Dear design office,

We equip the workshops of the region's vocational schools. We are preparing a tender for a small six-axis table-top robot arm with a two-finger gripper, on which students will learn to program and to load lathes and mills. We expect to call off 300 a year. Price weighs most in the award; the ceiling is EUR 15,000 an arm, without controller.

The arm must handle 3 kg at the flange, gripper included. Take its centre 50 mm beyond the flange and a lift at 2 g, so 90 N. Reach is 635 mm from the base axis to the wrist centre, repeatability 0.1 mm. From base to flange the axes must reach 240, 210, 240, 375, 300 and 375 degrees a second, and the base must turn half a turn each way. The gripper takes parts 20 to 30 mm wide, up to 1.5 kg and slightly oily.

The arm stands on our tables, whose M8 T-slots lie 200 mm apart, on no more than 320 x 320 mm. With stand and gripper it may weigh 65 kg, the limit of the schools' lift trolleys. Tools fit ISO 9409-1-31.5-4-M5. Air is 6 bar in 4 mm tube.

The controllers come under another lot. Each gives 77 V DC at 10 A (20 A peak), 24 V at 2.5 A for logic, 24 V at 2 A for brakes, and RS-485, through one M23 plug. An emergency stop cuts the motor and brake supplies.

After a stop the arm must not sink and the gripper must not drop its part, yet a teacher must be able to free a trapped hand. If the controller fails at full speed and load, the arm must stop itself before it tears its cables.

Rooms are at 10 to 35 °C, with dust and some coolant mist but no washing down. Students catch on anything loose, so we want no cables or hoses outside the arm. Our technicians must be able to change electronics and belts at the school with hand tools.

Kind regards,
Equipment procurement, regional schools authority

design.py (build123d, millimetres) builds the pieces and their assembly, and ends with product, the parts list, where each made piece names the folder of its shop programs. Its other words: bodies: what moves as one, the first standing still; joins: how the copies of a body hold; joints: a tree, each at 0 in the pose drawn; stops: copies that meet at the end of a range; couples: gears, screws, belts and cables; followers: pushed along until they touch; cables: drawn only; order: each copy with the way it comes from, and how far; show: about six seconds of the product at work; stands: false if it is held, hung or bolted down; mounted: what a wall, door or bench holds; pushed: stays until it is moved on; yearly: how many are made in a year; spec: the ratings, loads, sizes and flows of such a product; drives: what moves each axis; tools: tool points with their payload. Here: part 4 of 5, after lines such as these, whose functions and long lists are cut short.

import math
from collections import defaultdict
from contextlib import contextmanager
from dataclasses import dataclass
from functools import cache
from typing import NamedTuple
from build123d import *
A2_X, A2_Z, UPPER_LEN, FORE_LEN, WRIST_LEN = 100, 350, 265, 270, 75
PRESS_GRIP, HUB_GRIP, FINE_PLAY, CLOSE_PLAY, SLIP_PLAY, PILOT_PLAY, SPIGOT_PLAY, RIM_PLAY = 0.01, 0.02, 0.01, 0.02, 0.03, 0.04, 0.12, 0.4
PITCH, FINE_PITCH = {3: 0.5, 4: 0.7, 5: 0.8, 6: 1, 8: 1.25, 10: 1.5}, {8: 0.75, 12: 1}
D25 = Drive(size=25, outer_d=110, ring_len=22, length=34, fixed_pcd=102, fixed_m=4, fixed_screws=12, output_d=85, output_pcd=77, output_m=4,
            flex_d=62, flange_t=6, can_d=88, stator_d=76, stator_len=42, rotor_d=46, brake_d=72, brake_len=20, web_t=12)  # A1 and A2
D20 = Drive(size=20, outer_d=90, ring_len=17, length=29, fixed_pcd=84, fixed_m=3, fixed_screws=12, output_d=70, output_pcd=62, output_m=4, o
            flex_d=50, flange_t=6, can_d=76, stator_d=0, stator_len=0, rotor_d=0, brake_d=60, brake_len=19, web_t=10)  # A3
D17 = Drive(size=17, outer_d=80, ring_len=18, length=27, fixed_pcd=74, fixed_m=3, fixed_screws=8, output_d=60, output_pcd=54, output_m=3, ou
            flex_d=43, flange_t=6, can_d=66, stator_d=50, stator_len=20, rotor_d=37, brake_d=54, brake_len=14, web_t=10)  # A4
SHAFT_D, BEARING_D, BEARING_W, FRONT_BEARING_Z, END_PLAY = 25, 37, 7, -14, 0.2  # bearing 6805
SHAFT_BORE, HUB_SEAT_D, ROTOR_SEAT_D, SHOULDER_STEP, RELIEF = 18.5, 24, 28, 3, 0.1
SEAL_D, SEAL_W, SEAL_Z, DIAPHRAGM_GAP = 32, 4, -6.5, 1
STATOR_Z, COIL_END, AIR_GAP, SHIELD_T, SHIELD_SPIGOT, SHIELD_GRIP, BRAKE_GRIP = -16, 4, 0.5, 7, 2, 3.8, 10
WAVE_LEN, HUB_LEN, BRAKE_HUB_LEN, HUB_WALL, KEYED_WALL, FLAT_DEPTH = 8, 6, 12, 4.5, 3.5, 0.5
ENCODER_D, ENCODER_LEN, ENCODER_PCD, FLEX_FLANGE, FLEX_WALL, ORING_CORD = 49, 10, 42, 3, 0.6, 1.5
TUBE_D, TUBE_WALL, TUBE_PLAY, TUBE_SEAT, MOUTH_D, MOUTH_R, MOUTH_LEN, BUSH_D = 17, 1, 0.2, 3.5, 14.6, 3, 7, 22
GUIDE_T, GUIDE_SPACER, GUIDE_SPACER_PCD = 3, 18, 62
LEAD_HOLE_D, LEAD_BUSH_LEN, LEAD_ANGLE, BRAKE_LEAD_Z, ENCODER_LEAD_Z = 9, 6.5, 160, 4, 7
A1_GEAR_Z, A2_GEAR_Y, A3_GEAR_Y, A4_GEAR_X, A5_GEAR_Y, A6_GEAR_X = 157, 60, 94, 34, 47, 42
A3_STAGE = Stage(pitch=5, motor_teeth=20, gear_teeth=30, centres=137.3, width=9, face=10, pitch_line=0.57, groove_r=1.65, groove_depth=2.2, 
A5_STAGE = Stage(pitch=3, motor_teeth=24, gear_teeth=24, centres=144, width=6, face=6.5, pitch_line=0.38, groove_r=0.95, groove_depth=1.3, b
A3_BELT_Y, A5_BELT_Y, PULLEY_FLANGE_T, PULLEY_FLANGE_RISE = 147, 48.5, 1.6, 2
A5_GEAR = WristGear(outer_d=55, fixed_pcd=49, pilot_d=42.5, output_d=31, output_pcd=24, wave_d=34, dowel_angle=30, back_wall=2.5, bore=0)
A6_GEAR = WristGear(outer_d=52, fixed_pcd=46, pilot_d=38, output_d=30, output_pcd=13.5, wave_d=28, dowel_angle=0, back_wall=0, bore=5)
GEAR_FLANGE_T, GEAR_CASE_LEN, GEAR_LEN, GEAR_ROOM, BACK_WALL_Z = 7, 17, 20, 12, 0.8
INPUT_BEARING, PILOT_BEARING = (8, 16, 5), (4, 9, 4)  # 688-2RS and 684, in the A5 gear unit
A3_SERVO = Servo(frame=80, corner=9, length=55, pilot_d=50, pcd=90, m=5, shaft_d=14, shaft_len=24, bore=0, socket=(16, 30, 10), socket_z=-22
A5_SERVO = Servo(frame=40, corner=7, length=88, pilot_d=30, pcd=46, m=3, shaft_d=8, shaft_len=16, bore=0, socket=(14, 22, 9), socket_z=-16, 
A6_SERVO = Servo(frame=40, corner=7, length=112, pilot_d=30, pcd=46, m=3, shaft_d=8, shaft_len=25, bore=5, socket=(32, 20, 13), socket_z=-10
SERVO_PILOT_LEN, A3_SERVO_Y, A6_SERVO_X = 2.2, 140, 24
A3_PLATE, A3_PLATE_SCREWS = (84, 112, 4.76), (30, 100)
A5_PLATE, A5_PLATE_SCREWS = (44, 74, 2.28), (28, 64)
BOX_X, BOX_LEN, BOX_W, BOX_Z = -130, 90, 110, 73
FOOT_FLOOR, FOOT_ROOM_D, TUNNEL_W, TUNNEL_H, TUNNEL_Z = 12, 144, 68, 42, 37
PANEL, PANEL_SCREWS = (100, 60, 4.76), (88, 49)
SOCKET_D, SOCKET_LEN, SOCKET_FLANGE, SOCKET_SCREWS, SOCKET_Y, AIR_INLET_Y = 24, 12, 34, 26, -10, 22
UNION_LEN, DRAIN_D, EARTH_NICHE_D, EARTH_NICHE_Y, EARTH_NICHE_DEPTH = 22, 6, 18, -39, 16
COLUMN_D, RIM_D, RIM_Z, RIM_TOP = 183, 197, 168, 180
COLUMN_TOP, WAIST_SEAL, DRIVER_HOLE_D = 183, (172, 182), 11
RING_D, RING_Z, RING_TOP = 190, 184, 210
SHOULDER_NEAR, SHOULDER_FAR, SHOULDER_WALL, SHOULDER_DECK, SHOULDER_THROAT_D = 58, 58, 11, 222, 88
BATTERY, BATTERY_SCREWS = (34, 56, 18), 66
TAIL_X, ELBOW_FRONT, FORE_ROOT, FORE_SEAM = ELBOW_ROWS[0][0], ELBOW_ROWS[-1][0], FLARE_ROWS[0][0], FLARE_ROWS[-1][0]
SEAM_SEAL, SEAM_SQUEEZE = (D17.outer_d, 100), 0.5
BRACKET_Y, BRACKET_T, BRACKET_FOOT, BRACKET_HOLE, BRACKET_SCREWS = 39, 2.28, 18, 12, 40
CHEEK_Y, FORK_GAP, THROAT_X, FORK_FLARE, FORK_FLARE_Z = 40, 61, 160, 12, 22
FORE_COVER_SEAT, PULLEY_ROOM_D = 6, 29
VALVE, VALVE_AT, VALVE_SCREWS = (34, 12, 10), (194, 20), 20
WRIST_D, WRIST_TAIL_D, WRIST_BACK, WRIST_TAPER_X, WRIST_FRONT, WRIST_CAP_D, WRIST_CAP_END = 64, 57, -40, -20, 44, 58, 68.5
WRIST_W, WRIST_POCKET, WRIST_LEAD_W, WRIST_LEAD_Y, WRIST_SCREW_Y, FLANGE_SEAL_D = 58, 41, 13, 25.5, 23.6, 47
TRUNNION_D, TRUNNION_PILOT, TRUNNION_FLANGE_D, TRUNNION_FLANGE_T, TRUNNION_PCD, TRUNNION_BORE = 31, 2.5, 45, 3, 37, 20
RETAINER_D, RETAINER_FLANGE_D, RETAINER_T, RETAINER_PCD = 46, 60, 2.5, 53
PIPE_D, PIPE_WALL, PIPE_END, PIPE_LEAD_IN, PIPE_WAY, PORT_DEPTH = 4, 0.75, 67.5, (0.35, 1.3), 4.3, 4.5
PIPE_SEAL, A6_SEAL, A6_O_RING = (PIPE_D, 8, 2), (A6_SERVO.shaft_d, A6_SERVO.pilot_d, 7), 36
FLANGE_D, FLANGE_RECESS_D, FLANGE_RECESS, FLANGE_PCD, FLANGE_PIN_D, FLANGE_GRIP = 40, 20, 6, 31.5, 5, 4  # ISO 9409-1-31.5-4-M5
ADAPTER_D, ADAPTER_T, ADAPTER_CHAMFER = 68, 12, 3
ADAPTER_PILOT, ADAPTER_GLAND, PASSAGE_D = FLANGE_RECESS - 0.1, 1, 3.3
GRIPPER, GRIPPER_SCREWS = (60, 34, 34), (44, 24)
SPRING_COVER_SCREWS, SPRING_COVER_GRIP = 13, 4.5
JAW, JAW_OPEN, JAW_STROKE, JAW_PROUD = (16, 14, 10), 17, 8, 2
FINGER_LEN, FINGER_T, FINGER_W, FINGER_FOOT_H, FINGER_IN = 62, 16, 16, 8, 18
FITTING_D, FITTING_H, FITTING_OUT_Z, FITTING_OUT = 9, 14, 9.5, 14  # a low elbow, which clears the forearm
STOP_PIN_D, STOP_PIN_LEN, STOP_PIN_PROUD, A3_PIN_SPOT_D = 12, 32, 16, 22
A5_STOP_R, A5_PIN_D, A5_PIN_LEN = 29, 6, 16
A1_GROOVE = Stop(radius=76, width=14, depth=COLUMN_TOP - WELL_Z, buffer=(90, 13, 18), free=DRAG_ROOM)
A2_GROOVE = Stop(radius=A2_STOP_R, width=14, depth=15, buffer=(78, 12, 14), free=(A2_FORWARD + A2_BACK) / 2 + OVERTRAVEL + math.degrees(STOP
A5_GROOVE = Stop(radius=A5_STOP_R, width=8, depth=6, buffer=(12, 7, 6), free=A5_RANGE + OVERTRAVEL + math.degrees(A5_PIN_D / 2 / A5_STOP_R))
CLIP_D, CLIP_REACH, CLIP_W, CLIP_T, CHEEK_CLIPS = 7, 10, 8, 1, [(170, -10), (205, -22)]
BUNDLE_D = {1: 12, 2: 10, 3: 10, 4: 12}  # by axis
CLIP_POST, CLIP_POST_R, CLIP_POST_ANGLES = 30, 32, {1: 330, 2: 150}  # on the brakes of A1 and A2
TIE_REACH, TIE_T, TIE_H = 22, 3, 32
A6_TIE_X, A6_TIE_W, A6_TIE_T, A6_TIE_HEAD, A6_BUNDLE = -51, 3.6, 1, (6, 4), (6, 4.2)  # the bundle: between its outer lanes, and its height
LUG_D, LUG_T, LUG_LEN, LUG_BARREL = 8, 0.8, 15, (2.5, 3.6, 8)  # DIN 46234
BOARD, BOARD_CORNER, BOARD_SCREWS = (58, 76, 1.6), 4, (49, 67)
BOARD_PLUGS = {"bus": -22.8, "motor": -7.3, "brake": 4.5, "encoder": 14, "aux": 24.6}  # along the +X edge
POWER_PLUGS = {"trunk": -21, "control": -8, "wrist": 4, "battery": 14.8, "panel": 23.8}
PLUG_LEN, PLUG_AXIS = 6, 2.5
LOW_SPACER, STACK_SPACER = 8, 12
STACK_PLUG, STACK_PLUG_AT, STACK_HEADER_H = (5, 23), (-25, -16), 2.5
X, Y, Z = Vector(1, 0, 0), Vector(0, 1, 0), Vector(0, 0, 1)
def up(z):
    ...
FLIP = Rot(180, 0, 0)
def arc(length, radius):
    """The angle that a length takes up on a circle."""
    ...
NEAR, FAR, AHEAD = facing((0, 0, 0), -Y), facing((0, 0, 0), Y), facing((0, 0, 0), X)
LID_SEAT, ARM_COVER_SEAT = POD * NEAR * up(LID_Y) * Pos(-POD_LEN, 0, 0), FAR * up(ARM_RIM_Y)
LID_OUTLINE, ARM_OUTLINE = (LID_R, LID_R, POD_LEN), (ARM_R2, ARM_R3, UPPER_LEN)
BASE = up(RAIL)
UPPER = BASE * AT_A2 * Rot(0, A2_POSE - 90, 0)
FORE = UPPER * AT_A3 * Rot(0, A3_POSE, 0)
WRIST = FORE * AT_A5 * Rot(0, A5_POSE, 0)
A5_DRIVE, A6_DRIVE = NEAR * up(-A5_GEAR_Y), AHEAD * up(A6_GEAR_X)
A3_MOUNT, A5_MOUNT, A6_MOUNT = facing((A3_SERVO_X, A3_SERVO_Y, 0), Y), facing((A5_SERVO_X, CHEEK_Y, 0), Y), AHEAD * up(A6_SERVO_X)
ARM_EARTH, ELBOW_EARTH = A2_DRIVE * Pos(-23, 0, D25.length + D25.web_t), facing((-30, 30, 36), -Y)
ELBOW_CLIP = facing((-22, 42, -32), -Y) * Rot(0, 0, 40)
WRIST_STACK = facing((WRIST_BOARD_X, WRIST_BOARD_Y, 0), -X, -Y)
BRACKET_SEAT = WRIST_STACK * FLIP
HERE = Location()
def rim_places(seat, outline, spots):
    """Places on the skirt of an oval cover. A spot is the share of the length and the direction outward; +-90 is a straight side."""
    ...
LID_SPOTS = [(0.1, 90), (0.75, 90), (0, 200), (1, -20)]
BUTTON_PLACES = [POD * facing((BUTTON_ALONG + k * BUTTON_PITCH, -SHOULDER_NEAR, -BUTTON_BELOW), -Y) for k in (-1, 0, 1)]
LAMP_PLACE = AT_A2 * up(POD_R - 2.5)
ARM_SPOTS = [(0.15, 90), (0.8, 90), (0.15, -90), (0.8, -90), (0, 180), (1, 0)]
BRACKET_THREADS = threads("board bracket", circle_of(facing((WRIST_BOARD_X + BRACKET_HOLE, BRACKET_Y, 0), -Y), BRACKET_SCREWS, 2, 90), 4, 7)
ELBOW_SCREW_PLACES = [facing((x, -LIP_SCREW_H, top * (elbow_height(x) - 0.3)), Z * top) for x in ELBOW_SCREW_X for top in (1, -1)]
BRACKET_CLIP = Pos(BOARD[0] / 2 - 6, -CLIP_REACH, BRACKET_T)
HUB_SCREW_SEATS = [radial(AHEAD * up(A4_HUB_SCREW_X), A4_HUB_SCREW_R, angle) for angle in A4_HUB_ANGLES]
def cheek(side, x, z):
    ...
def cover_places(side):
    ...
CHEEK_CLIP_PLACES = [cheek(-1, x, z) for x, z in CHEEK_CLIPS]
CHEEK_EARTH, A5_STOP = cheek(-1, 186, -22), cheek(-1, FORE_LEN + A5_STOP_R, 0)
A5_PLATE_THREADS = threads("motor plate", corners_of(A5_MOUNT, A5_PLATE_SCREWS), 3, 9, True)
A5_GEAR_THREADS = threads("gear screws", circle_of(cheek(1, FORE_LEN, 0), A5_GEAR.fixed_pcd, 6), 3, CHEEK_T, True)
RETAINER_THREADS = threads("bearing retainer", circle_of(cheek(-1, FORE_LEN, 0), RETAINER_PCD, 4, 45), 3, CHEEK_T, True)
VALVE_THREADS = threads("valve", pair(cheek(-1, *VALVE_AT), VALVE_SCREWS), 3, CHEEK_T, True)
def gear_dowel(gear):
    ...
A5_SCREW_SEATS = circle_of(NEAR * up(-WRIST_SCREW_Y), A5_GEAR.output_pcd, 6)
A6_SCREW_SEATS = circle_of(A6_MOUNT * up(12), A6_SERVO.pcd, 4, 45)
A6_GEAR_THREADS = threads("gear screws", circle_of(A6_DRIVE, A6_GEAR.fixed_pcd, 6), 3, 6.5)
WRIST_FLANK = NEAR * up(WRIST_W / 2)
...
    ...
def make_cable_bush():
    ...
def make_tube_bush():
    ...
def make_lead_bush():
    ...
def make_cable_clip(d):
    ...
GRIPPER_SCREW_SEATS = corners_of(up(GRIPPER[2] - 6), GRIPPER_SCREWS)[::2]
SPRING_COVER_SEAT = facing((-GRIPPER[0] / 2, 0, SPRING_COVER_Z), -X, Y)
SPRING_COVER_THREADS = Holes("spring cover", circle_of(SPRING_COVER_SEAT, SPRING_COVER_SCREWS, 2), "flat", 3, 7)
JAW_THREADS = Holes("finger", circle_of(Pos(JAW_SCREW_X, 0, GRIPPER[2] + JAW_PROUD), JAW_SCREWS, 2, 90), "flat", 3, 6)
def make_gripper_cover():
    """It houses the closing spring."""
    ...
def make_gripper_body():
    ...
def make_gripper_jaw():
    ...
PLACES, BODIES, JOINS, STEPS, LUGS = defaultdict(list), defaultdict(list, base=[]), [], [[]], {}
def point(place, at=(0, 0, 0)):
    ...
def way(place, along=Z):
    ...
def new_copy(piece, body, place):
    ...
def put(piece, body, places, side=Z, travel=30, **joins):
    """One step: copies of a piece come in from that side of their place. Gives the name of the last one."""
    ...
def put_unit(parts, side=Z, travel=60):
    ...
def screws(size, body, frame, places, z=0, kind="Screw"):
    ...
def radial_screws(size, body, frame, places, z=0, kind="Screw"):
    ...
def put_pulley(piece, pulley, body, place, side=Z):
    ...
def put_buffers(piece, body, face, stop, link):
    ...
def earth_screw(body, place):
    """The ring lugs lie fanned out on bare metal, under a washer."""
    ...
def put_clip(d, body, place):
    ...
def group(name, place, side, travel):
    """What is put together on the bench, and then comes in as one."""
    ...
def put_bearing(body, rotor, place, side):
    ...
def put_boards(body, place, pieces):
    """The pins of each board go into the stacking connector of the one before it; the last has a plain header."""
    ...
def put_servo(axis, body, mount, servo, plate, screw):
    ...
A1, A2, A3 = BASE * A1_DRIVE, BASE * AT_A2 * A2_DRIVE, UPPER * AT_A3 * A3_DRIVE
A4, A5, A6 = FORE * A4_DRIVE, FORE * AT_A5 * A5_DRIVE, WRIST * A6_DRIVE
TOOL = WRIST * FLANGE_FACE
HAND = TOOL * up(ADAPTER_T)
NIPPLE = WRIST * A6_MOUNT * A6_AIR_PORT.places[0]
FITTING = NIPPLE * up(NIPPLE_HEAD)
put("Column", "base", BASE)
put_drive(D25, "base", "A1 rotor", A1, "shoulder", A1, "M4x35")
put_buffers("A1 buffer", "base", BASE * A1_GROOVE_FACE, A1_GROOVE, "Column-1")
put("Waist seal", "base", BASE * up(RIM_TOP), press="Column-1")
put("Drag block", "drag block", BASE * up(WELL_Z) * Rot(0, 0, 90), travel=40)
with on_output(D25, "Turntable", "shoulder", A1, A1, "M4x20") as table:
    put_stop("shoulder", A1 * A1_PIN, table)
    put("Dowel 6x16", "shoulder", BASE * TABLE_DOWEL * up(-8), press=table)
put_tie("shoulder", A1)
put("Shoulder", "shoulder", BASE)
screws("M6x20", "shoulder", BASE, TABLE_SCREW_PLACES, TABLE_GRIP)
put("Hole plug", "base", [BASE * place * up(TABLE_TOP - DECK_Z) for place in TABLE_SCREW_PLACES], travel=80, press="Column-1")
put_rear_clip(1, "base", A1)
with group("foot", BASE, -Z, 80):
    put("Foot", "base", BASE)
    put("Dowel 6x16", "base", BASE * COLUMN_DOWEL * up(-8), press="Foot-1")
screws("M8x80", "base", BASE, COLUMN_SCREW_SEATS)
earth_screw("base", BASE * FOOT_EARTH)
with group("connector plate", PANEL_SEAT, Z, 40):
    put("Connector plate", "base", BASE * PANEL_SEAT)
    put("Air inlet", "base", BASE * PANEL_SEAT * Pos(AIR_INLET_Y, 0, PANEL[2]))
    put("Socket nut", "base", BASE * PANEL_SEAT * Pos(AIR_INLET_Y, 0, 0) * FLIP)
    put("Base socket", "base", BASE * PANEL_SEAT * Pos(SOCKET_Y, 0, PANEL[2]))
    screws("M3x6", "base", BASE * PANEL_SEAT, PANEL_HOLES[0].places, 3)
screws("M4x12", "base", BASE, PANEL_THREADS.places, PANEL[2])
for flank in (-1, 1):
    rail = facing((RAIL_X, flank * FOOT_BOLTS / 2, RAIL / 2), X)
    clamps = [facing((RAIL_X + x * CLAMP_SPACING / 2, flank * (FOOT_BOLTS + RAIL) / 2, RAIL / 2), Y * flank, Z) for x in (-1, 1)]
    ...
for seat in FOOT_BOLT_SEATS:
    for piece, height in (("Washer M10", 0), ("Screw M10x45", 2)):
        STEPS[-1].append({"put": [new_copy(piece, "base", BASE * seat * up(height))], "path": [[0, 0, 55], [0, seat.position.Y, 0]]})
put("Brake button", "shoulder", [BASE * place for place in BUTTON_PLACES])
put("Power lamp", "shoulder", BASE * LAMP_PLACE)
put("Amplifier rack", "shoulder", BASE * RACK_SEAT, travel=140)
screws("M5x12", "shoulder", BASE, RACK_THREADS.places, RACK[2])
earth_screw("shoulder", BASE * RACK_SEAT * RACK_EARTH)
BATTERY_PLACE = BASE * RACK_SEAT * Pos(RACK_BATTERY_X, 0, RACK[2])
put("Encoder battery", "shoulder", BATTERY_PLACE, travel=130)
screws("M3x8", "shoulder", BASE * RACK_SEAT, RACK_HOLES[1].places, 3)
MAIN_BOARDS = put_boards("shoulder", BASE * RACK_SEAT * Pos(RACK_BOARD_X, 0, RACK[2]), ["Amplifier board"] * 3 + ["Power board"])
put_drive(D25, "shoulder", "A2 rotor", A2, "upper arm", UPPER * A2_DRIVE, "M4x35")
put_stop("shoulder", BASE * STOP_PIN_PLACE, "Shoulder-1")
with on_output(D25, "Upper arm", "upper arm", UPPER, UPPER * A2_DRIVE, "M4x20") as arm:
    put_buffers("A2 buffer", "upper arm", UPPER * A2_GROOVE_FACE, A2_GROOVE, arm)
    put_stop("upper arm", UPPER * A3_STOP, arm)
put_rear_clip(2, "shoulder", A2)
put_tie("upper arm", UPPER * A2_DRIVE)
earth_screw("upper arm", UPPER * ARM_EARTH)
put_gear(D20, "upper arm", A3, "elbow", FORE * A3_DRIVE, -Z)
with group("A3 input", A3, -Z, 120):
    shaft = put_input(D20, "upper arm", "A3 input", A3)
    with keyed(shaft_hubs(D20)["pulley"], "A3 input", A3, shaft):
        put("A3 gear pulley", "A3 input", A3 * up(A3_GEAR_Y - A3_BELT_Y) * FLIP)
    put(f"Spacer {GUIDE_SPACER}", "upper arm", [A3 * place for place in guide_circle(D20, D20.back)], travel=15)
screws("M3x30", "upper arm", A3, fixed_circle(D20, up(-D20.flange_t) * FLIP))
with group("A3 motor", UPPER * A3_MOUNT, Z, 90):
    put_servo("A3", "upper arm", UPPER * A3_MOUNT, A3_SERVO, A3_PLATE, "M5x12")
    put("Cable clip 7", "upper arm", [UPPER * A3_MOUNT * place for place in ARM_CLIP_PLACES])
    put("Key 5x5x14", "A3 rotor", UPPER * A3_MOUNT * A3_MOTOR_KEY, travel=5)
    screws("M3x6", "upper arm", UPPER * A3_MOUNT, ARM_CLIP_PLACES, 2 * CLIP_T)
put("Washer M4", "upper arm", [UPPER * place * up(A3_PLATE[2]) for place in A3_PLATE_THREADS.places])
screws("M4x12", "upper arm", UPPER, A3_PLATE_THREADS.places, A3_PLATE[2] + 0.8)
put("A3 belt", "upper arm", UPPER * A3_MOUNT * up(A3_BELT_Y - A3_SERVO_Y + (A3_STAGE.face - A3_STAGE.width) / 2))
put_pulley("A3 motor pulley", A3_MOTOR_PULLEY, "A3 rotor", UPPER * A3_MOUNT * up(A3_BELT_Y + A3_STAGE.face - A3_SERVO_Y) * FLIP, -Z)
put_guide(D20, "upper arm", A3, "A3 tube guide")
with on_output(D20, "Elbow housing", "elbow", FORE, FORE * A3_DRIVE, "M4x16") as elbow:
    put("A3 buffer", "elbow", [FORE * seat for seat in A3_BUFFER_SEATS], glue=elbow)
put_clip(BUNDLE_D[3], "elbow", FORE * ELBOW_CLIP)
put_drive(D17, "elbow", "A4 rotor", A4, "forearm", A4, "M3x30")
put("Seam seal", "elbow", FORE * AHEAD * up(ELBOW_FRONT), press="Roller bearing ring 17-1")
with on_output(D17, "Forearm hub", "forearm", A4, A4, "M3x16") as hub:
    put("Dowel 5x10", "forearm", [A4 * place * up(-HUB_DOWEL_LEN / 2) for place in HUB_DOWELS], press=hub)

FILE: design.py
with group("forearm and wrist", FORE, X, 50):
    put("Forearm", "forearm", FORE)
    with group("wrist body", WRIST, X, 120):
        put("Wrist body", "wrist", WRIST)
        put("Diamond pin 3x8", "wrist", WRIST * A5_DRIVE * gear_dowel(A5_GEAR), -Z, press="Wrist body-1")
        put_buffers("A5 buffer", "wrist", WRIST * WRIST_FLANK, A5_GROOVE, "Wrist body-1")
    put_unit([("A5 gear case", "forearm", A5), ("A5 input bearing", "forearm", A5 * up(BACK_WALL_Z)), ("A5 gear input", "A5 input", A5),
              ("A5 pilot bearing", "wrist", A5 * up(GEAR_ROOM)), ("A5 gear output", "wrist", WRIST * A5_DRIVE)], -Z, 30)
    screws("M3x16", "forearm", FORE, A5_GEAR_THREADS.places, GEAR_FLANGE_T)
    screws("M3x8", "wrist", WRIST, A5_SCREW_SEATS)
    put("Trunnion", "wrist", WRIST * WRIST_FLANK)
    screws("M3x10", "wrist", WRIST * WRIST_FLANK, TRUNNION_HOLES.places, -0.2, "Cover screw")
    put("A5 stop pin", "forearm", FORE * A5_STOP * up(-A5_PIN_LEN), press="Forearm-1")
    with group("wrist bearing", FORE, -Y, 30):
        put("Bearing retainer", "forearm", FORE * cheek(-1, FORE_LEN, 0))
        outer, _ = put_bearing("forearm", "wrist", FORE * cheek(-1, FORE_LEN, 0) * up(-BEARING_W), -Z)
        JOINS.append([outer, "Bearing retainer-1", "press"])
    screws("M3x8", "forearm", FORE, RETAINER_THREADS.places, RETAINER_T)
    put("Cable bush", "wrist", WRIST * WRIST_FLANK * up(TRUNNION_LEN), snap="Trunnion-1")
    with group("A5 motor", FORE * A5_MOUNT, Z, 90):
        put_servo("A5", "forearm", FORE * A5_MOUNT, A5_SERVO, A5_PLATE, "M3x8")
    put("Washer M3", "forearm", [FORE * place * up(A5_PLATE[2]) for place in A5_PLATE_THREADS.places])
    screws("M3x10", "forearm", FORE, A5_PLATE_THREADS.places, A5_PLATE[2] + 0.5)
    A5_PULLEY_PLACES = A5 * up(A5_GEAR_Y - A5_BELT_Y) * FLIP, FORE * A5_MOUNT * up(A5_BELT_Y + A5_STAGE.face - CHEEK_Y) * FLIP
    with group("A5 gear pulley", A5_PULLEY_PLACES[0], Z, 30):
        put_pulley("A5 pulley", A5_PULLEY, "A5 input", A5_PULLEY_PLACES[0])
    put("A5 belt", "forearm", FORE * A5_MOUNT * up(A5_BELT_Y - CHEEK_Y + (A5_STAGE.face - A5_STAGE.width) / 2))
    with group("A5 motor pulley", A5_PULLEY_PLACES[1], -Z, 30):
        put_pulley("A5 pulley", A5_PULLEY, "A5 rotor", A5_PULLEY_PLACES[1])
    VALVE_PLACE = FORE * cheek(-1, *VALVE_AT)
    put("Gripper valve", "forearm", VALVE_PLACE)
    screws("M3x16", "forearm", FORE, VALVE_THREADS.places, VALVE[2])
    put("Cable clip 7", "forearm", [FORE * place for place in CHEEK_CLIP_PLACES])
    screws("M3x8", "forearm", FORE, CHEEK_CLIP_PLACES, 2 * CLIP_T)
    earth_screw("forearm", FORE * CHEEK_EARTH)

    # Wrist with A6
    with group("A6 motor", WRIST * A6_MOUNT, -Z, 110):
        put_unit([("A6 motor", "wrist", WRIST * A6_MOUNT), ("A6 motor shaft", "A6 rotor", WRIST * A6_MOUNT)])
        put("Shaft seal 8", "wrist", WRIST * A6_MOUNT * up(SERVO_PILOT_LEN), press="Wrist body-1")  # the motor's pilot pushes it home
        put("A6 wave generator", "A6 rotor", A6)
        screws("M3x5", "A6 rotor", A6, A6_WAVE_SCREW.places, 5 - HUB_WALL - FLAT_DEPTH, "Set screw")
        put("Pipe seal", "A6 rotor", WRIST * A6_MOUNT * up(A6_SERVO.shaft_len), travel=10, press="A6 wave generator-1")
    screws("M3x20", "wrist", WRIST, A6_SCREW_SEATS)
    with group("A6 gear", A6, Z, 40):
        put_unit([("A6 gear case", "wrist", A6), ("A6 gear output", "flange", A6)])
        put(f"O-ring {A6_O_RING}", "wrist", A6 * up(0.4 * ORING_CORD), -Z, 10)
    screws("M3x12", "wrist", WRIST, A6_GEAR_THREADS.places, GEAR_FLANGE_T)
    with group("tool flange", TOOL, Z, 30):
        put("Tool flange", "flange", TOOL)
        put("Diamond pin 3x8", "flange", A6 * gear_dowel(A6_GEAR), -Z, press="Tool flange-1")
        put("Dowel 5x10", "flange", TOOL * Pos(FLANGE_PCD / 2, 0, -6), press="Tool flange-1")
        put("Pipe seal", "flange", TOOL * up(-FLANGE_T), -Z, 10, press="Tool flange-1")
    screws("M3x8", "flange", TOOL, FLANGE_SCREW_SEATS)
    put("Wrist cap", "wrist", WRIST * AHEAD, travel=40)
    radial_screws("M3x3", "wrist", WRIST * AHEAD, CAP_THREADS.places, -PILOT_PLAY / 2, "Set screw")
    put("Flange seal", "wrist", WRIST * AHEAD * up(WRIST_CAP_END) * FLIP, -Z, press="Wrist cap-1")
    with group("air pipe", NIPPLE, Z, 165):  # it goes in and comes out at the motor's tail
        put("Pipe nipple", "wrist", NIPPLE)
        put("Air pipe", "wrist", WRIST * AHEAD, glue="Pipe nipple-1")
    put("Air fitting", "wrist", FITTING, travel=10)
    STEPS[-1].append({"put": [new_copy("Cable tie", "wrist", WRIST * AHEAD * up(A6_TIE_X))], "in_place": "tied"})
    JOINS.append(["Cable tie-1", "A6 motor-1", "tie"])

    put("Belt cover", "forearm", FORE, Y, 40)
    screws("M3x12", "forearm", FORE, cover_places(1), FORE_COVER_SEAT)
radial_screws("M5x16", "forearm", FORE, HUB_SCREW_SEATS)

# The forearm's leads are fed back through A4 as it goes on, and clipped to the bracket of the wrist's amplifiers before this goes in
with group("wrist amplifiers", FORE, -Y, 90):
    put("Board bracket", "elbow", FORE * BRACKET_SEAT)
    put_clip(BUNDLE_D[4], "elbow", FORE * BRACKET_SEAT * BRACKET_CLIP)
    WRIST_BOARDS = put_boards("elbow", FORE * WRIST_STACK, ["Wrist amplifier board"] * 3)
screws("M4x8", "elbow", FORE, BRACKET_THREADS.places, BRACKET_T)
earth_screw("elbow", FORE * ELBOW_EARTH)

# Covers, once all leads are plugged in
with group("cable cover", FORE, -Y, 40):
    put("Cable cover", "forearm", FORE)
    put("Tool socket", "forearm", FORE * PORT_SEAT)
    put("Socket nut", "forearm", FORE * PORT_SEAT * up(-11), -Z)
screws("M3x12", "forearm", FORE, cover_places(-1), FORE_COVER_SEAT)
put("Shoulder cover", "shoulder", BASE * LID_SEAT, travel=50)
radial_screws("M4x10", "shoulder", BASE, rim_places(LID_SEAT, LID_OUTLINE, LID_SPOTS), -0.2, "Cover screw")
put("Arm cover", "upper arm", UPPER * ARM_COVER_SEAT, travel=50)
radial_screws("M4x10", "upper arm", UPPER, rim_places(ARM_COVER_SEAT, ARM_OUTLINE, ARM_SPOTS), -0.2, "Cover screw")
put("Elbow cover", "elbow", FORE, -Y, 70)
radial_screws("M3x10", "elbow", FORE, ELBOW_SCREW_PLACES, -0.2, "Cover screw")

# Gripper
with group("adapter", TOOL, Z, 30):
    put("Gripper adapter", "flange", TOOL)
    put("O-ring 4", "flange", TOOL * up((ADAPTER_GLAND - ADAPTER_PILOT - FLANGE_RECESS) / 2), -Z, 10)
    put("O-ring 4", "flange", TOOL * up(ADAPTER_T - 0.4 * ORING_CORD), travel=10)
screws("M5x12", "flange", TOOL, ADAPTER_SCREW_SEATS)
JAW_PLACES = {"upper jaw": HAND, "lower jaw": HAND * Rot(0, 0, 180)}
put_unit([("Gripper body", "flange", HAND), ("Gripper cover", "flange", HAND * SPRING_COVER_SEAT), *[("Gripper jaw", jaw, place) for jaw, place in JAW_PLACES.items()]])
screws("M3x10", "flange", HAND, SPRING_COVER_THREADS.places, SPRING_COVER_GRIP)
screws("M4x35", "flange", HAND, GRIPPER_SCREW_SEATS)
for jaw, place in JAW_PLACES.items():
    finger = put("Finger", jaw, place * up(GRIPPER[2] + JAW_PROUD))
    screws("M3x12", jaw, place, JAW_THREADS.places, FINGER_FOOT_H)
    put("Finger pad", jaw, place * up(GRIPPER[2] + JAW_PROUD) * PAD_SEAT, travel=12, glue=finger)


# ================================================================ harness
FRAMES = {"base": BASE, "shoulder": BASE, "upper arm": UPPER, "elbow": FORE, "forearm": FORE, "wrist": WRIST, "flange": WRIST}


def via(body, *points, along=None, frame=None):
    """Stations of a cable on one body, in the link's frame."""
    frame = frame or FRAMES[body]
    return [[body, point(frame, at), None if along is None else way(frame, Vector(along))] for at in points]


def backward(stations):
    return [[body, at, along and [-c for c in along]] for body, at, along in stations[::-1]]


def cable(d, finish, *runs):
    """A station without a direction takes that of the circle through it and its neighbours."""
    stations = [list(station) for run in runs for station in run]
    for before, station, after in zip(stations, stations[1:], stations[2:]):
        a, b = Vector(station[1]) - Vector(before[1]), Vector(after[1]) - Vector(station[1])
        station[2] = station[2] or way(HERE, a / a.length ** 2 + b / b.length ** 2)
    return {"d": d, "finish": finish, "through": stations}


def twin(apart, *runs):
    """A red and a black lead side by side."""
    return [cable(1.2, finish, [[body, point(Pos(apart * side), at), along] for run in runs for body, at, along in run]) for side, finish in ((0.7, RED), (-0.7, BLACK))]


def through(axis, lane):
    """A lane in the tube of a hollow drive, from the guide at its back to the bush at its output; at A1 and A2, from the rear clip to the tie."""
    drive, frame, fixed, link = {1: (D25, A1, "base", "shoulder"), 2: (D25, A2, "shoulder", "upper arm"), 3: (D20, A3, "upper arm", "elbow"), 4: (D17, A4, "elbow", "forearm")}[axis]
    back, front = drive.guide_z - TUBE_SEAT, drive.length + drive.web_t + (TIE_H if drive is D25 else TUBE_SEAT)
    stations = via(fixed, (*lane, back), along=Z, frame=frame) + via(link, (*lane, front), along=Z, frame=frame)
    if drive is not D25:
        return stations
    angle = CLIP_POST_ANGLES[axis] + arc(CLIP_REACH, CLIP_POST_R)
    eye = Pos(math.sqrt(CLIP_POST_R ** 2 - CLIP_REACH ** 2), 0, drive.brake_end - CLIP_POST - CLIP_T - BUNDLE_D[axis] / 2)
    return via(fixed, (*lane, -CLIP_W / 2), (*lane, CLIP_W / 2), along=Z, frame=frame * Rot(0, 0, angle) * eye * Rot(0, -90, 0) * Rot(0, 0, -angle)) + stations


def clipped(body, place, d, lane, along=X):
    return via(body, (0, CLIP_REACH + lane[0], d / 2 + CLIP_T + lane[1]), along=along, frame=FRAMES[body] * place)


def plug(board, name, aside=0):
    """Out of a board's socket and through its plug. The amplifiers go by their axis; 0 is the power board."""
    body, frame = ("shoulder", MAIN_BOARDS[board - 1]) if board < 4 else ("elbow", WRIST_BOARDS[board - 4])
    pins = 13 if name in ("motor", "trunk") else 4
    return via(body, *[(BOARD[0] / 2 + x, (BOARD_PLUGS if board else POWER_PLUGS)[name] + aside, BOARD[2] + PLUG_AXIS) for x in (-pins, PLUG_LEN)], along=X, frame=frame)


def into(body, frame, d, z, angle=180):
    """Where a lead enters a round part."""
    return via(body, (d / 2, 0, z), along=-X, frame=frame * Rot(0, 0, angle))


def lug(body, k):
    return via(body, (LUG_LEN, 0, LUG_BARREL[1] / 2), along=-X, frame=LUGS[body][k])


def stator(body, frame, drive, d):
    """Along the brake and through the end shield to the winding."""
    frame = frame * Rot(0, 0, LEAD_ANGLE)
    return (via(body, ((drive.brake_d + d + 1) / 2, 0, drive.back - 3), along=Z, frame=frame)
            + via(body, (drive.stator_d / 2 - COIL_END, 0, drive.can_end + COIL_END), along=(-0.6, 0, 1), frame=frame))


def socket(y, z):
    return via("base", (BOX_X - PANEL[2] + SOCKET_LEN, SOCKET_Y + y, TUNNEL_Z + z), along=X)

def servo_plug(body, mount, servo, at, along):
    return via(body, at, along=along, frame=FRAMES[body] * mount * servo_socket(servo) * up(servo.socket[2] / 2))


def valve(end, z):
    return via("forearm", (end * VALVE[0] / 2, z, VALVE[2] / 2), along=X, frame=VALVE_PLACE)


def fitting():
    return via("wrist", (FITTING_OUT, 0, FITTING_OUT_Z), along=-X, frame=FITTING)


def button(k, aside=0):
    return via("shoulder", (aside, 0, -SHOULDER_WALL - 3), along=Z, frame=BASE * BUTTON_PLACES[k])


def floor_clip(lane):
    return clipped("elbow", ELBOW_CLIP, BUNDLE_D[3], lane, -X)


def arm_clip(k, lane):
    return clipped("upper arm", A3_MOUNT * ARM_CLIP_PLACES[k], CLIP_D, lane, -X if k else X)


def elbow_clip(lane):
    return clipped("elbow", BRACKET_SEAT * BRACKET_CLIP, BUNDLE_D[4], lane, -X)


def cheek_clip(k, lane):
    return clipped("forearm", CHEEK_CLIP_PLACES[k], CLIP_D, lane)


def trunnion(bore, lane):
    """Through the trunnion, and back along the A6 motor to its tie."""
    return via("wrist", (bore[0], -CHEEK_Y + BEARING_W / 2, bore[1]), along=Y) + via("wrist", (-TRUNNION_D / 2, *lane), (A6_TIE_X, *lane), along=-X)


def a6_lead(bore, lane, aside):
    """On from the tie, flat on the motor's flank, and in two quarter turns up into its socket."""
    (y, z), (_, across, height) = lane, A6_SERVO.socket
    x, top = A6_SERVO_X + A6_SERVO.socket_z - aside, (A6_SERVO.frame + height + across) / 2 + y
    return (trunnion(bore, lane) + via("wrist", (x + top - z, y, z), along=-X) + via("wrist", (x, y, top), along=Z)
            + servo_plug("wrist", A6_MOUNT, A6_SERVO, (aside, across / 2, 0), -Y))


AIR, POWER, SIGNAL, EARTH, RED, BLACK = "#2f86d8 plastic", "#e07818 plastic", "#3c8c46 plastic", "#a8c828 plastic", "#c0281e plastic", "black rubber"
CABLES = [
    # Trunk, control line and wrist trunk; the loop in the foot lets the connector plate come off
    cable(4.5, BLACK, socket(0, -3), via("base", (-72, -15, 29), (-11, -47, 21), (45, -48, 22), (51, -24, 29)), through(1, (-0.3, -3.5)), via("shoulder", (-6, -18, 276)), backward(plug(0, "trunk"))),
    cable(4, BLACK, socket(0, 4), via("base", (-73, -16, 40), (-6, -43, 34), (45, -49, 33), (56, -24, 27)), through(1, (-3.8, -1.7)), via("shoulder", (-17, -15, 274), (-28, -20, 300)),
          backward(plug(0, "control"))),
    cable(4.5, BLACK, plug(0, "wrist"), via("shoulder", (20, -58, 336)), through(2, (1.6, -1.3)), via("upper arm", (18, 164, -20), (88, 151, -41)),
          arm_clip(0, (1.2, -0.2)), via("upper arm", (210, 177, -37), (258, 175, -3)), through(3, (-5, -0.8)),
          via("elbow", (0, 40, -6)), floor_clip((-0.2, 2.4)), via("elbow", (-42, 17, -43), (-39, -39, -28), (-54, -48, -24), (-67, -45, -23)), backward(plug(4, "bus"))),
    # A1
    cable(4, POWER, plug(1, "motor"), via("shoulder", (-16, 13, 287)), backward(through(1, (-3.4, 2))), via("base", (62, 11, 33), (21, 50, 41), (-39, 32, 50)), stator("base", A1, D25, 4)),
    cable(2, BLACK, plug(1, "brake"), via("shoulder", (-11, 16, 297)), backward(through(1, (-1.7, 4.6))), via("base", (55, 15, 42), (22, 57, 62), (-15, 51, 72)),
          into("base", A1, D25.brake_d, D25.brake_end + BRAKE_LEAD_Z, 115)),
    cable(3, SIGNAL, plug(1, "encoder"), via("shoulder", (-7, 2, 306)), backward(through(1, (0.8, 3.9))), via("base", (59, 11, 46), (35, 34, 62)),
          into("base", A1, ENCODER_D, D25.guide_z + ENCODER_LEAD_Z, 55)),
    # A2
    cable(4, POWER, plug(2, "motor"), via("shoulder", (-11, -9, 314), (22, -25, 323), (47, -31, 331)), stator("shoulder", A2, D25, 4)),
    cable(2, BLACK, plug(2, "brake"), via("shoulder", (10, -11, 348)), into("shoulder", A2, D25.brake_d, D25.brake_end + BRAKE_LEAD_Z, 200)),
    cable(3, SIGNAL, plug(2, "encoder"), via("shoulder", (10, -20, 354)), into("shoulder", A2, ENCODER_D, D25.guide_z + ENCODER_LEAD_Z, 200)),
    # A3
    cable(3, POWER, plug(3, "motor"), via("shoulder", (20, -48, 326)), through(2, (-3, 1.6)), via("upper arm", (15, 157, 4), (51, 129, 6)),
          servo_plug("upper arm", A3_MOUNT, A3_SERVO, (0, 7, 5), -Z)),
    cable(2, BLACK, plug(3, "brake"), via("shoulder", (19, -50, 339)), through(2, (-0.4, -3.9)), via("upper arm", (25, 159, -19), (92, 151, -38)),
          arm_clip(0, (-2.3, 0.7)), via("upper arm", (181, 150, -31), (208, 129, -23)), into("upper arm", A3, D20.can_d, D20.brake_end + BRAKE_LEAD_Z, -LEAD_ANGLE),
          into("upper arm", A3, D20.brake_d, D20.brake_end + BRAKE_LEAD_Z, -LEAD_ANGLE)),
    cable(3, SIGNAL, plug(3, "encoder"), via("shoulder", (19, -48, 345)), through(2, (-2.7, -1.8)), via("upper arm", (16, 155, -4), (49, 131, -7)),
          servo_plug("upper arm", A3_MOUNT, A3_SERVO, (0, -7, 5), -Z)),
    # A4
    cable(2.5, POWER, plug(4, "motor"), via("elbow", (-65, -46, -9), (-41, -43, 0), (-33, -39, 4)), stator("elbow", A4, D17, 2.5)),
    cable(2, BLACK, plug(4, "brake"), via("elbow", (-62, -46, 2), (-32, -43, -9)), into("elbow", A4, D17.brake_d, D17.brake_end + BRAKE_LEAD_Z, 200)),
    cable(3, SIGNAL, plug(4, "encoder"), via("elbow", (-63, -46, 20), (-34, -35, 27)), into("elbow", A4, ENCODER_D, D17.guide_z + ENCODER_LEAD_Z, 135)),
    # A5 and A6
    cable(3.5, BLACK, plug(5, "motor"), via("elbow", (-79, -45, -5), (-64, -43, -2)), elbow_clip((0.5, -4.2)), through(4, (-0.1, -2.7)), via("forearm", (94, 3, -3)),
          servo_plug("forearm", A5_MOUNT, A5_SERVO, (7, -5, 0), -X)),
    cable(3, SIGNAL, plug(5, "encoder"), via("elbow", (-77, -45, 9), (-60, -38, 4)), elbow_clip((-2.1, -3.1)), through(4, (-0.2, 0.8)), via("forearm", (94, 3, 2)),
          servo_plug("forearm", A5_MOUNT, A5_SERVO, (7, 4, 0), -X)),
    cable(3.5, BLACK, plug(6, "motor"), via("elbow", (-94, -45, -9), (-55, -32, -4)), elbow_clip((3.6, -2.3)), through(4, (-3, -4.7)),
          via("forearm", (96, -13, -3), (105, -49, -5), (144, -51, -6)), cheek_clip(0, (-0.4, 1.4)), cheek_clip(1, (0, 1.7)), via("forearm", (237, -50, -12), (260, -52, -5)),
          a6_lead((-0.2, 0.3), (-22.1, 0.4), 7)),
    cable(3, BLACK, plug(6, "encoder"), via("elbow", (-84, -47, 11), (-57, -41, 5)), elbow_clip((0.8, -1.5)), through(4, (-4.1, -1.5)),
          via("forearm", (93, -23, -2), (107, -51, 2), (139, -52, 0)), cheek_clip(0, (0.8, -1.6)), cheek_clip(1, (1, -1.4)), via("forearm", (232, -46, -9), (257, -50, -3)),
          a6_lead((-0.7, 3.8), (-21.9, 3.6), -7)),
    # Tool socket and valve
    cable(2, SIGNAL, plug(4, "aux"), via("elbow", (-65, -42, 21), (-54, -36, 7)), elbow_clip((-1.7, -0.4)), through(4, (-2.4, 2.7)),
          via("forearm", (95, -23, 4), (108, -51, 5), (142, -52, 4)), cheek_clip(0, (2.2, 0.5)), via("forearm", (204, -43, 1)),
          via("forearm", (0, 0, -12), along=(1, 0, 1), frame=FORE * PORT_SEAT)),
    cable(2, BLACK, plug(5, "aux"), via("elbow", (-72, -45, 27), (-54, -38, 14)), elbow_clip((-4, -0.1)), through(4, (-0.7, 4.9)),
          via("forearm", (98, -22, 14), (113, -41, 23), (148, -46, 22)), valve(-1, -3)),
    # Release buttons, the second pole of A3's, lamp and battery
    *twin(Z, plug(1, "aux"), via("shoulder", (-24, 4, 341), (15, -3, 306), (26, -22, 252)), button(0)),
    *twin(Z, plug(2, "aux"), via("shoulder", (-14, -4, 345), (34, -7, 306), (49, -24, 257)), button(1)),
    *twin(Z, plug(3, "aux"), via("shoulder", (-4, -26, 338), (50, -17, 296), (72, -26, 263)), button(2, 2)),
    *twin(Z, plug(0, "panel", -2), via("shoulder", (-11, -51, 323), (39, -24, 288), (66, -28, 261)), button(2, -2)),
    *twin(Y, plug(0, "panel", 2), via("shoulder", (50, -8, 391), (89, -1, 400)), via("shoulder", (0, 0, -SHOULDER_WALL - 1), along=Z, frame=BASE * LAMP_PLACE)),
    *twin(Z, plug(0, "battery"), via("shoulder", (-42, -20, 343), (-31, 3, 349)), via("shoulder", (-BATTERY[0] / 2, 22, BATTERY[2] / 2), along=X, frame=BATTERY_PLACE)),
    # Earth, from screw to screw
    cable(2.5, EARTH, socket(-7, 0), via("base", (-90, -22, 29), (-77, 1, 20), (-110, 1, 23)), lug("base", 0)),
    cable(2.5, EARTH, backward(lug("base", 1)), via("base", (-100, -8, 50), (-10, -44, 44), (42, -43, 39), (51, -20, 35)), through(1, (0.2, 0.1)), via("shoulder", (-4, 0, 248), (-17, 14, 257)),
          lug("shoulder", 0)),
    cable(2.5, EARTH, backward(lug("shoulder", 1)), via("shoulder", (15, 4, 270), (25, -52, 306)), through(2, (3.4, 1.6)),
          via("upper arm", (-7, 154, -15), (-19, 149, -33)), lug("upper arm", 0)),
    cable(2.5, EARTH, backward(lug("upper arm", 1)), via("upper arm", (-8, 129, 32), (81, 147, 44)), arm_clip(1, (2.2, 0.2)), via("upper arm", (194, 164, 38), (239, 183, 18)),
          through(3, (0.8, -1.7)), via("elbow", (-7, 37, -6), (-18, 37, -16)), floor_clip((-1.2, -1.7)), via("elbow", (-49, 32, -29), (-56, 25, -1)), lug("elbow", 0)),
    cable(2, EARTH, backward(lug("elbow", 1)), via("elbow", (-58, -3, 41), (-52, -26, 33), (-49, -38, 10)), elbow_clip((0.3, 1.4)), through(4, (-4.2, 1.7)),
          via("forearm", (97, -18, -7), (112, -42, -22), (143, -52, -25)), lug("forearm", 0)),
    # Air
    cable(4, AIR, via("base", (BOX_X - PANEL[2] + UNION_LEN - 5, AIR_INLET_Y, TUNNEL_Z), along=X), via("base", (-66, 6, 34), (-6, -34, 32), (45, -41, 47), (55, -21, 40)), through(1, (3.3, 1.5)),
          via("shoulder", (9, -20, 281), (31, -56, 322)), through(2, (0.3, 2.9)), via("upper arm", (12, 174, 9), (90, 151, 39)),
          arm_clip(1, (-1, -0.4)), via("upper arm", (211, 161, 29), (230, 181, 13), (266, 173, 4)), through(3, (3, 4.1)),
          via("elbow", (-9, 40, -3), (-16, 35, -9)), floor_clip((2.6, -0.4)), via("elbow", (-54, 23, -25), (-54, 10, -8)), through(4, (5.1, -1.2)),
          via("forearm", (99, -9, 16), (106, -39, 22), (123, -50, 24), (152, -48, 24)), valve(-1, 2)),
    cable(4, BLACK, valve(1, 0), via("forearm", (238, -52, 12), (267, -50, 3)), trunnion((0.3, -3.5), (-22.1, -3.1)), via("wrist", (-88, -26.5, 0), along=-X), via("wrist", (-97, -23, 0)), fitting()),
]


def copies(piece, shape):
    return [place * shape for place in PLACES[piece]]


if __name__ == "__main__":
    assembly = Compound(children=[
        *copies("Rail", make_rail()),  # Rail
        *copies("Clamp disc", make_clamp_disc()),  # Clamp disc
        *copies("Foot", make_foot()),  # Foot
        *copies("Connector plate", make_connector_plate()),  # Connector plate
        *copies("Column", make_column()),  # Column
        *copies("Turntable", make_turntable()),  # Turntable
        *copies("Drag block", make_drag_block()),  # Drag block
        *copies("Shoulder", make_shoulder()),  # Shoulder
        *copies("Shoulder cover", make_shoulder_cover()),  # Shoulder cover
        *copies("Upper arm", make_upper_arm()),  # Upper arm
        *copies("Arm cover", make_arm_cover()),  # Arm cover
        *copies("Elbow housing", make_elbow_housing()),  # Elbow housing
        *copies("Forearm", make_forearm()),  # Forearm
        *copies("Elbow cover", make_elbow_cover()),  # Elbow cover
        *copies("Cable cover", make_cable_cover()),  # Cable cover
        *copies("Belt cover", make_belt_cover()),  # Belt cover
        *copies("Forearm hub", make_forearm_hub()),  # Forearm hub
        *copies("Wrist body", make_wrist_body()),  # Wrist body
        *copies("Wrist cap", make_wrist_cap()),  # Wrist cap
        *copies("Trunnion", make_trunnion()),  # Trunnion
        *copies("Bearing retainer", make_bearing_retainer()),  # Bearing retainer
        *copies("Tool flange", make_tool_flange()),  # Tool flange
        *copies("Air pipe", make_air_pipe()),  # Air pipe
        *copies("Gripper adapter", make_gripper_adapter()),  # Gripper adapter
        *copies("Finger", make_finger()),  # Finger
        *copies("Finger pad", make_finger_pad()),  # Finger pad
        *copies("Motor housing 25", make_motor_housing(D25)),  # Motor housing 25
        *copies("End shield 25", make_end_shield(D25)),  # End shield 25
        *copies("Motor housing 17", make_motor_housing(D17)),  # Motor housing 17
        *copies("End shield 17", make_end_shield(D17)),  # End shield 17
        *copies("Input housing", make_motor_housing(D20)),  # Input housing
        *copies("End shield 20", make_end_shield(D20)),  # End shield 20
        *copies("Hollow shaft 25", make_hollow_shaft(D25)),  # Hollow shaft 25
        *copies("Hollow shaft 20", make_hollow_shaft(D20)),  # Hollow shaft 20
        *copies("Hollow shaft 17", make_hollow_shaft(D17)),  # Hollow shaft 17
        *copies("Cable tube 25", make_cable_tube(D25)),  # Cable tube 25
        *copies("Cable tube 20", make_cable_tube(D20)),  # Cable tube 20
        *copies("Cable tube 17", make_cable_tube(D17)),  # Cable tube 17
        *copies("Tube guide", make_tube_guide(D25)),  # Tube guide
        *copies("A3 tube guide", make_tube_guide(D20)),  # A3 tube guide
        *copies("A3 motor pulley", make_pulley(A3_MOTOR_PULLEY)),  # A3 motor pulley
        *copies("A3 gear pulley", make_pulley(A3_GEAR_PULLEY)),  # A3 gear pulley
        *copies("A5 pulley", make_pulley(A5_PULLEY)),  # A5 pulley
        *copies("A3 motor plate", make_motor_plate(A3_PLATE, A3_PLATE_SCREWS, 4, A3_SERVO, A3_PLATE_HOLES)),  # A3 motor plate
        *copies("A5 motor plate", make_motor_plate(A5_PLATE, A5_PLATE_SCREWS, 3, A5_SERVO)),  # A5 motor plate
        *copies("Amplifier rack", make_amplifier_rack()),  # Amplifier rack
        *copies("Board bracket", make_board_bracket()),  # Board bracket
        *copies("Amplifier board", make_board(BOARD_PLUGS)),  # Amplifier board
        *copies("Power board", make_board(POWER_PLUGS)),  # Power board
        *copies("Wrist amplifier board", make_board(BOARD_PLUGS)),  # Wrist amplifier board
        *copies("Table angle", make_table_angle()),  # Table angle
        *copies("A1 buffer", make_buffer(A1_GROOVE)),  # A1 buffer
        *copies("A2 buffer", make_buffer(A2_GROOVE)),  # A2 buffer
        *copies("A3 buffer", make_a3_buffer()),  # A3 buffer
        *copies("A5 buffer", make_buffer(A5_GROOVE)),  # A5 buffer
        *copies("Flexspline 25", make_flexspline(D25)),  # Flexspline 25
        *copies("Roller bearing ring 25", make_roller_ring(D25)),  # Roller bearing ring 25
        *copies("Circular spline 25", make_circular_spline(D25)),  # Circular spline 25
        *copies("Wave generator 25", make_wave_generator(D25)),  # Wave generator 25
        *copies("Flexspline 20", make_flexspline(D20)),  # Flexspline 20
        *copies("Roller bearing ring 20", make_roller_ring(D20)),  # Roller bearing ring 20
        *copies("Circular spline 20", make_circular_spline(D20)),  # Circular spline 20
        *copies("Wave generator 20", make_wave_generator(D20)),  # Wave generator 20
        *copies("Flexspline 17", make_flexspline(D17)),  # Flexspline 17
        *copies("Roller bearing ring 17", make_roller_ring(D17)),  # Roller bearing ring 17
        *copies("Circular spline 17", make_circular_spline(D17)),  # Circular spline 17
        *copies("Wave generator 17", make_wave_generator(D17)),  # Wave generator 17
        *copies("A5 gear case", make_gear_case(A5_GEAR)),  # A5 gear case
        *copies("A5 gear output", make_gear_output(A5_GEAR)),  # A5 gear output
        *copies("A6 gear case", make_gear_case(A6_GEAR)),  # A6 gear case
        *copies("A6 gear output", make_gear_output(A6_GEAR)),  # A6 gear output
        *copies("A5 gear input", make_gear_input()),  # A5 gear input
        *copies("A5 input bearing", make_gear_bearing(*INPUT_BEARING)),  # A5 input bearing
        *copies("A5 pilot bearing", make_gear_bearing(*PILOT_BEARING)),  # A5 pilot bearing
        *copies("A6 wave generator", make_a6_wave_generator()),  # A6 wave generator
        *copies("Stator 76", make_stator(D25)),  # Stator 76
        *copies("Rotor 76", make_rotor(D25)),  # Rotor 76
        *copies("Stator 50", make_stator(D17)),  # Stator 50
        *copies("Rotor 50", make_rotor(D17)),  # Rotor 50
        *copies("Brake 72", make_brake(D25)),  # Brake 72
        *copies("Brake 72 disc", make_brake_disc(D25)),  # Brake 72 disc
        *copies("Brake 60", make_brake(D20)),  # Brake 60
        *copies("Brake 60 disc", make_brake_disc(D20)),  # Brake 60 disc
        *copies("Brake 54", make_brake(D17)),  # Brake 54
        *copies("Brake 54 disc", make_brake_disc(D17)),  # Brake 54 disc
        *copies("Encoder 25", make_encoder()),  # Encoder 25
        *copies("Encoder 25 disc", make_encoder_disc()),  # Encoder 25 disc
        *copies("A3 motor", make_servo(A3_SERVO)),  # A3 motor
        *copies("A3 motor shaft", make_servo_rotor(A3_SERVO, A3_MOTOR_PULLEY.key)),  # A3 motor shaft
        *copies("A5 motor", make_servo(A5_SERVO)),  # A5 motor
        *copies("A5 motor shaft", make_servo_rotor(A5_SERVO)),  # A5 motor shaft
        *copies("A6 motor", make_servo(A6_SERVO)),  # A6 motor
        *copies("A6 motor shaft", make_servo_rotor(A6_SERVO)),  # A6 motor shaft
        *copies("A3 belt", make_belt(A3_STAGE)),  # A3 belt
        *copies("A5 belt", make_belt(A5_STAGE)),  # A5 belt
        *copies("Bearing 6805 outer ring", make_bearing_ring(outer=True)),  # Bearing 6805 outer ring
        *copies("Bearing 6805 inner ring", make_bearing_ring(outer=False)),  # Bearing 6805 inner ring
        *copies("Wave washer", make_wave_washer()),  # Wave washer
        *copies("Shaft seal 25", make_shaft_seal(SHAFT_D, SEAL_D)),  # Shaft seal 25
        *copies("Shaft seal 24", make_shaft_seal(HUB_SEAT_D, SEAL_D)),  # Shaft seal 24
        *copies("Flange seal", make_shaft_seal(FLANGE_D, FLANGE_SEAL_D)),  # Flange seal
        *copies("Shaft seal 8", make_shaft_seal(*A6_SEAL)),  # Shaft seal 8
        *copies("Pipe seal", make_shaft_seal(*PIPE_SEAL)),  # Pipe seal
        *copies("Seam seal", make_seam_seal(*SEAM_SEAL, FORE_ROOT - ELBOW_FRONT)),  # Seam seal
        *copies("Waist seal", make_seam_seal(*WAIST_SEAL, RING_Z - RIM_TOP)),  # Waist seal
        *copies("Hole plug", make_hole_plug()),  # Hole plug
        *copies("O-ring 90", make_o_ring(o_ring_bores(D25)[0])),  # O-ring 90
        *copies("O-ring 65", make_o_ring(o_ring_bores(D25)[1])),  # O-ring 65
        *copies("O-ring 72", make_o_ring(o_ring_bores(D20)[0])),  # O-ring 72
        *copies("O-ring 53", make_o_ring(o_ring_bores(D20)[1])),  # O-ring 53
        *copies("O-ring 62", make_o_ring(o_ring_bores(D17)[0])),  # O-ring 62
        *copies("O-ring 46", make_o_ring(o_ring_bores(D17)[1])),  # O-ring 46
        *copies("O-ring 36", make_o_ring(A6_O_RING)),  # O-ring 36
        *copies("O-ring 4", make_o_ring(PIPE_D)),  # O-ring 4
        *copies("Stop pin", make_dowel(STOP_PIN_D, STOP_PIN_LEN)),  # Stop pin
        *copies("A5 stop pin", make_dowel(A5_PIN_D, A5_PIN_LEN)),  # A5 stop pin
        *copies("Key 3x3x10", make_key(3)),  # Key 3x3x10
        *copies("Key 5x5x14", make_key(5)),  # Key 5x5x14
        *copies("Circlip 24", make_circlip(HUB_SEAT_D)),  # Circlip 24
        *copies("Circlip 28", make_circlip(ROTOR_SEAT_D)),  # Circlip 28
        *copies("Air inlet", make_air_inlet()),  # Air inlet
        *copies("Harness tie", make_harness_tie()),  # Harness tie
        *copies("Cable tie", make_cable_tie()),  # Cable tie
        *copies("Base socket", make_base_socket()),  # Base socket
        *copies("Tool socket", make_tool_socket()),  # Tool socket
        *copies("Brake button", make_button()),  # Brake button
        *copies("Power lamp", make_lamp()),  # Power lamp
        *copies("Encoder battery", make_battery()),  # Encoder battery
        *copies("Stacking connector", make_stacking_connector(STACK_SPACER)),  # Stacking connector
        *copies("Stacking header", make_stacking_connector(STACK_HEADER_H)),  # Stacking header
        *copies("Ring lug", make_ring_lug()),  # Ring lug
        *copies("Gripper valve", make_valve()),  # Gripper valve
        *copies("Gripper body", make_gripper_body()),  # Gripper body
        *copies("Gripper cover", make_gripper_cover()),  # Gripper cover
        *copies("Gripper jaw", make_gripper_jaw()),  # Gripper jaw
        *copies("Air fitting", make_air_fitting()),  # Air fitting
        *copies("Pipe nipple", make_pipe_nipple()),  # Pipe nipple

        *copies("Cable bush", make_cable_bush()),  # Cable bush
        *copies("Tube bush", make_tube_bush()),  # Tube bush
        *copies("Lead bush", make_lead_bush()),  # Lead bush
        *copies("Cable clip 12", make_cable_clip(BUNDLE_D[1])),  # Cable clip 12
        *copies("Cable clip 10", make_cable_clip(BUNDLE_D[2])),  # Cable clip 10
        *copies("Cable clip 7", make_cable_clip(CLIP_D)),  # Cable clip 7
        *copies("Spacer 8", make_spacer(LOW_SPACER)),  # Spacer 8
        *copies("Spacer 12", make_spacer(STACK_SPACER)),  # Spacer 12
        *copies("Spacer 18", make_spacer(GUIDE_SPACER)),  # Spacer 18
        *copies("Spacer 30", make_spacer(CLIP_POST)),  # Spacer 30
        *copies("Rail cap", make_rail_cap()),  # Rail cap
        *copies("Slot nut M10", make_slot_nut(10)),  # Slot nut M10
        *copies("Slot nut M8", make_slot_nut(8)),  # Slot nut M8
        *copies("Socket nut", make_thin_nut()),  # Socket nut
        *copies("Diamond pin 3x8", make_diamond_pin()),  # Diamond pin 3x8
        *copies("Dowel 5x10", make_dowel(5, 10)),  # Dowel 5x10
        *copies("Dowel 6x16", make_dowel(6, 16)),  # Dowel 6x16
        *copies("Washer M3", make_washer(3.2, 7, 0.5)),  # Washer M3
        *copies("Washer M4", make_washer(4.3, 9, 0.8)),  # Washer M4
        *copies("Washer M10", make_washer(10.5, 20, 2)),  # Washer M10
        *copies("Screw M3x6", make_cap_screw(3, 6)),  # Screw M3x6
        *copies("Screw M3x8", make_cap_screw(3, 8)),  # Screw M3x8
        *copies("Screw M3x10", make_cap_screw(3, 10)),  # Screw M3x10
        *copies("Screw M3x12", make_cap_screw(3, 12)),  # Screw M3x12
        *copies("Screw M3x16", make_cap_screw(3, 16)),  # Screw M3x16
        *copies("Screw M3x20", make_cap_screw(3, 20)),  # Screw M3x20
        *copies("Screw M3x30", make_cap_screw(3, 30)),  # Screw M3x30
        *copies("Screw M4x8", make_cap_screw(4, 8)),  # Screw M4x8
        *copies("Screw M4x12", make_cap_screw(4, 12)),  # Screw M4x12
        *copies("Screw M4x16", make_cap_screw(4, 16)),  # Screw M4x16
        *copies("Screw M4x20", make_cap_screw(4, 20)),  # Screw M4x20
        *copies("Screw M4x35", make_cap_screw(4, 35)),  # Screw M4x35
        *copies("Screw M5x12", make_cap_screw(5, 12)),  # Screw M5x12
        *copies("Screw M5x16", make_cap_screw(5, 16)),  # Screw M5x16
        *copies("Screw M6x20", make_cap_screw(6, 20)),  # Screw M6x20
        *copies("Screw M8x20", make_cap_screw(8, 20)),  # Screw M8x20
        *copies("Screw M8x80", make_cap_screw(8, 80)),  # Screw M8x80
        *copies("Screw M10x45", make_cap_screw(10, 45)),  # Screw M10x45
        *copies("Cover screw M3x10", make_sunk_screw(3, 10)),  # Cover screw M3x10
        *copies("Cover screw M4x10", make_sunk_screw(4, 10)),  # Cover screw M4x10
        *copies("Set screw M3x3", make_set_screw(3, 3)),  # Set screw M3x3
        *copies("Set screw M3x5", make_set_screw(3, 5)),  # Set screw M3x5
    ])


# ================================================================ the product
ORANGE, CAST, WROUGHT, STEEL, SHEET = "#d2601a paint", "aluminium A356", "aluminium 6061-T6", "steel C45", "steel DC01"
NBR, ACETAL = ("black rubber", "rubber NBR"), "acetal (POM)"
GEAR_25 = "strain wave reducer size 25, 100:1, hollow, with crossed roller bearing, 87 N m rated, 204 peak"
GEAR_20 = "strain wave reducer size 20, 80:1, hollow, with crossed roller bearing, 44 N m rated, 96 peak"
GEAR_17 = "strain wave reducer size 17, 80:1, hollow, with crossed roller bearing, 22 N m rated, 43 peak"
GEAR_14 = "strain wave reducer size 14, 80:1, flat, closed, with output bearing and input shaft on two bearings, 5.4 N m rated, 19 peak"
GEAR_11 = "strain wave reducer size 11, 80:1, flat, with output bearing, 4 N m rated, 10 peak"
MOTOR_76 = "frameless servo motor 76 x 42, 77 V 420 W, 1.35 N m, 4 peak, wound for 15 mV/rpm"
MOTOR_50 = "frameless servo motor 50 x 20, 77 V 150 W, 0.4 N m, 1.2 peak, wound for 12.5 mV/rpm"
SERVO_A3 = "flat servo motor 80 frame, 77 V 200 W, 0.64 N m, 1.9 peak, wound for 12.5 mV/rpm, with absolute encoder"
SERVO_40 = "servo motor 40 frame, 77 V 50 W, 0.16 N m, 0.48 peak, wound for 12.5 mV/rpm, with 24 V 6 W brake of 0.2 N m and absolute encoder"
SERVO_A5, SERVO_A6 = SERVO_40 + ", 0.3 m flying leads in a clamped outlet", "hollow-shaft " + SERVO_40
BRAKE_72, BRAKE_60 = "spring-applied brake 72 x 20, 24 V 10 W, 2 N m", "spring-applied brake 60 x 19, 24 V 8 W, 1 N m"
BRAKE_54 = "spring-applied brake 54 x 14, 24 V 5 W, 0.3 N m"
ENCODER = "hollow absolute multi-turn encoder, bore 24, pilot 36, 5 V, 17 bit, RS-485"
HAND_UNIT = "pneumatic parallel gripper, closed by springs of 80 to 110 N a jaw, opened by two cylinders of 20 mm at 6 bar, with the air port in its mounting face"


def made(name, material, finish):
    return {"folder": name.lower().replace(" ", "_"), "material": material, "finish": finish}


def unit(name, grams, finish="steel", material="steel", **more):
    return {"bought": name, "grams": grams, "finish": finish, "material": material, **more}


def tapped(holes):
    return [{"male": False, "d": holes.d, "pitch": holes.pitch, "from": point(place), "to": point(place, (0, 0, -holes.depth))} for place in holes.places]


def stud(m, length, pitches=PITCH):
    return [{"male": True, "d": m, "pitch": pitches[m], "from": [0, 0, 0], "to": [0, 0, -length]}]


def spacer_unit(length):
    return unit(f"hexagon spacer M3 x {length}, male-female", round(0.2 * length), "brass", "brass", threads=stud(3, SPACER_STUD) + tapped(spacer_thread(length)))


def hinge(name, on, moves, place, axis=None, limits=None):
    return {"name": name, "type": "hinge", "on": on, "moves": moves, "at": point(place), "axis": axis or way(place), **({"range": limits} if limits else {})}


def geared(rotor, axis, ratio, wave, spline):
    return {"follows": rotor, "drive": axis, "ratio": ratio, "between": [wave, spline], "unit": True}
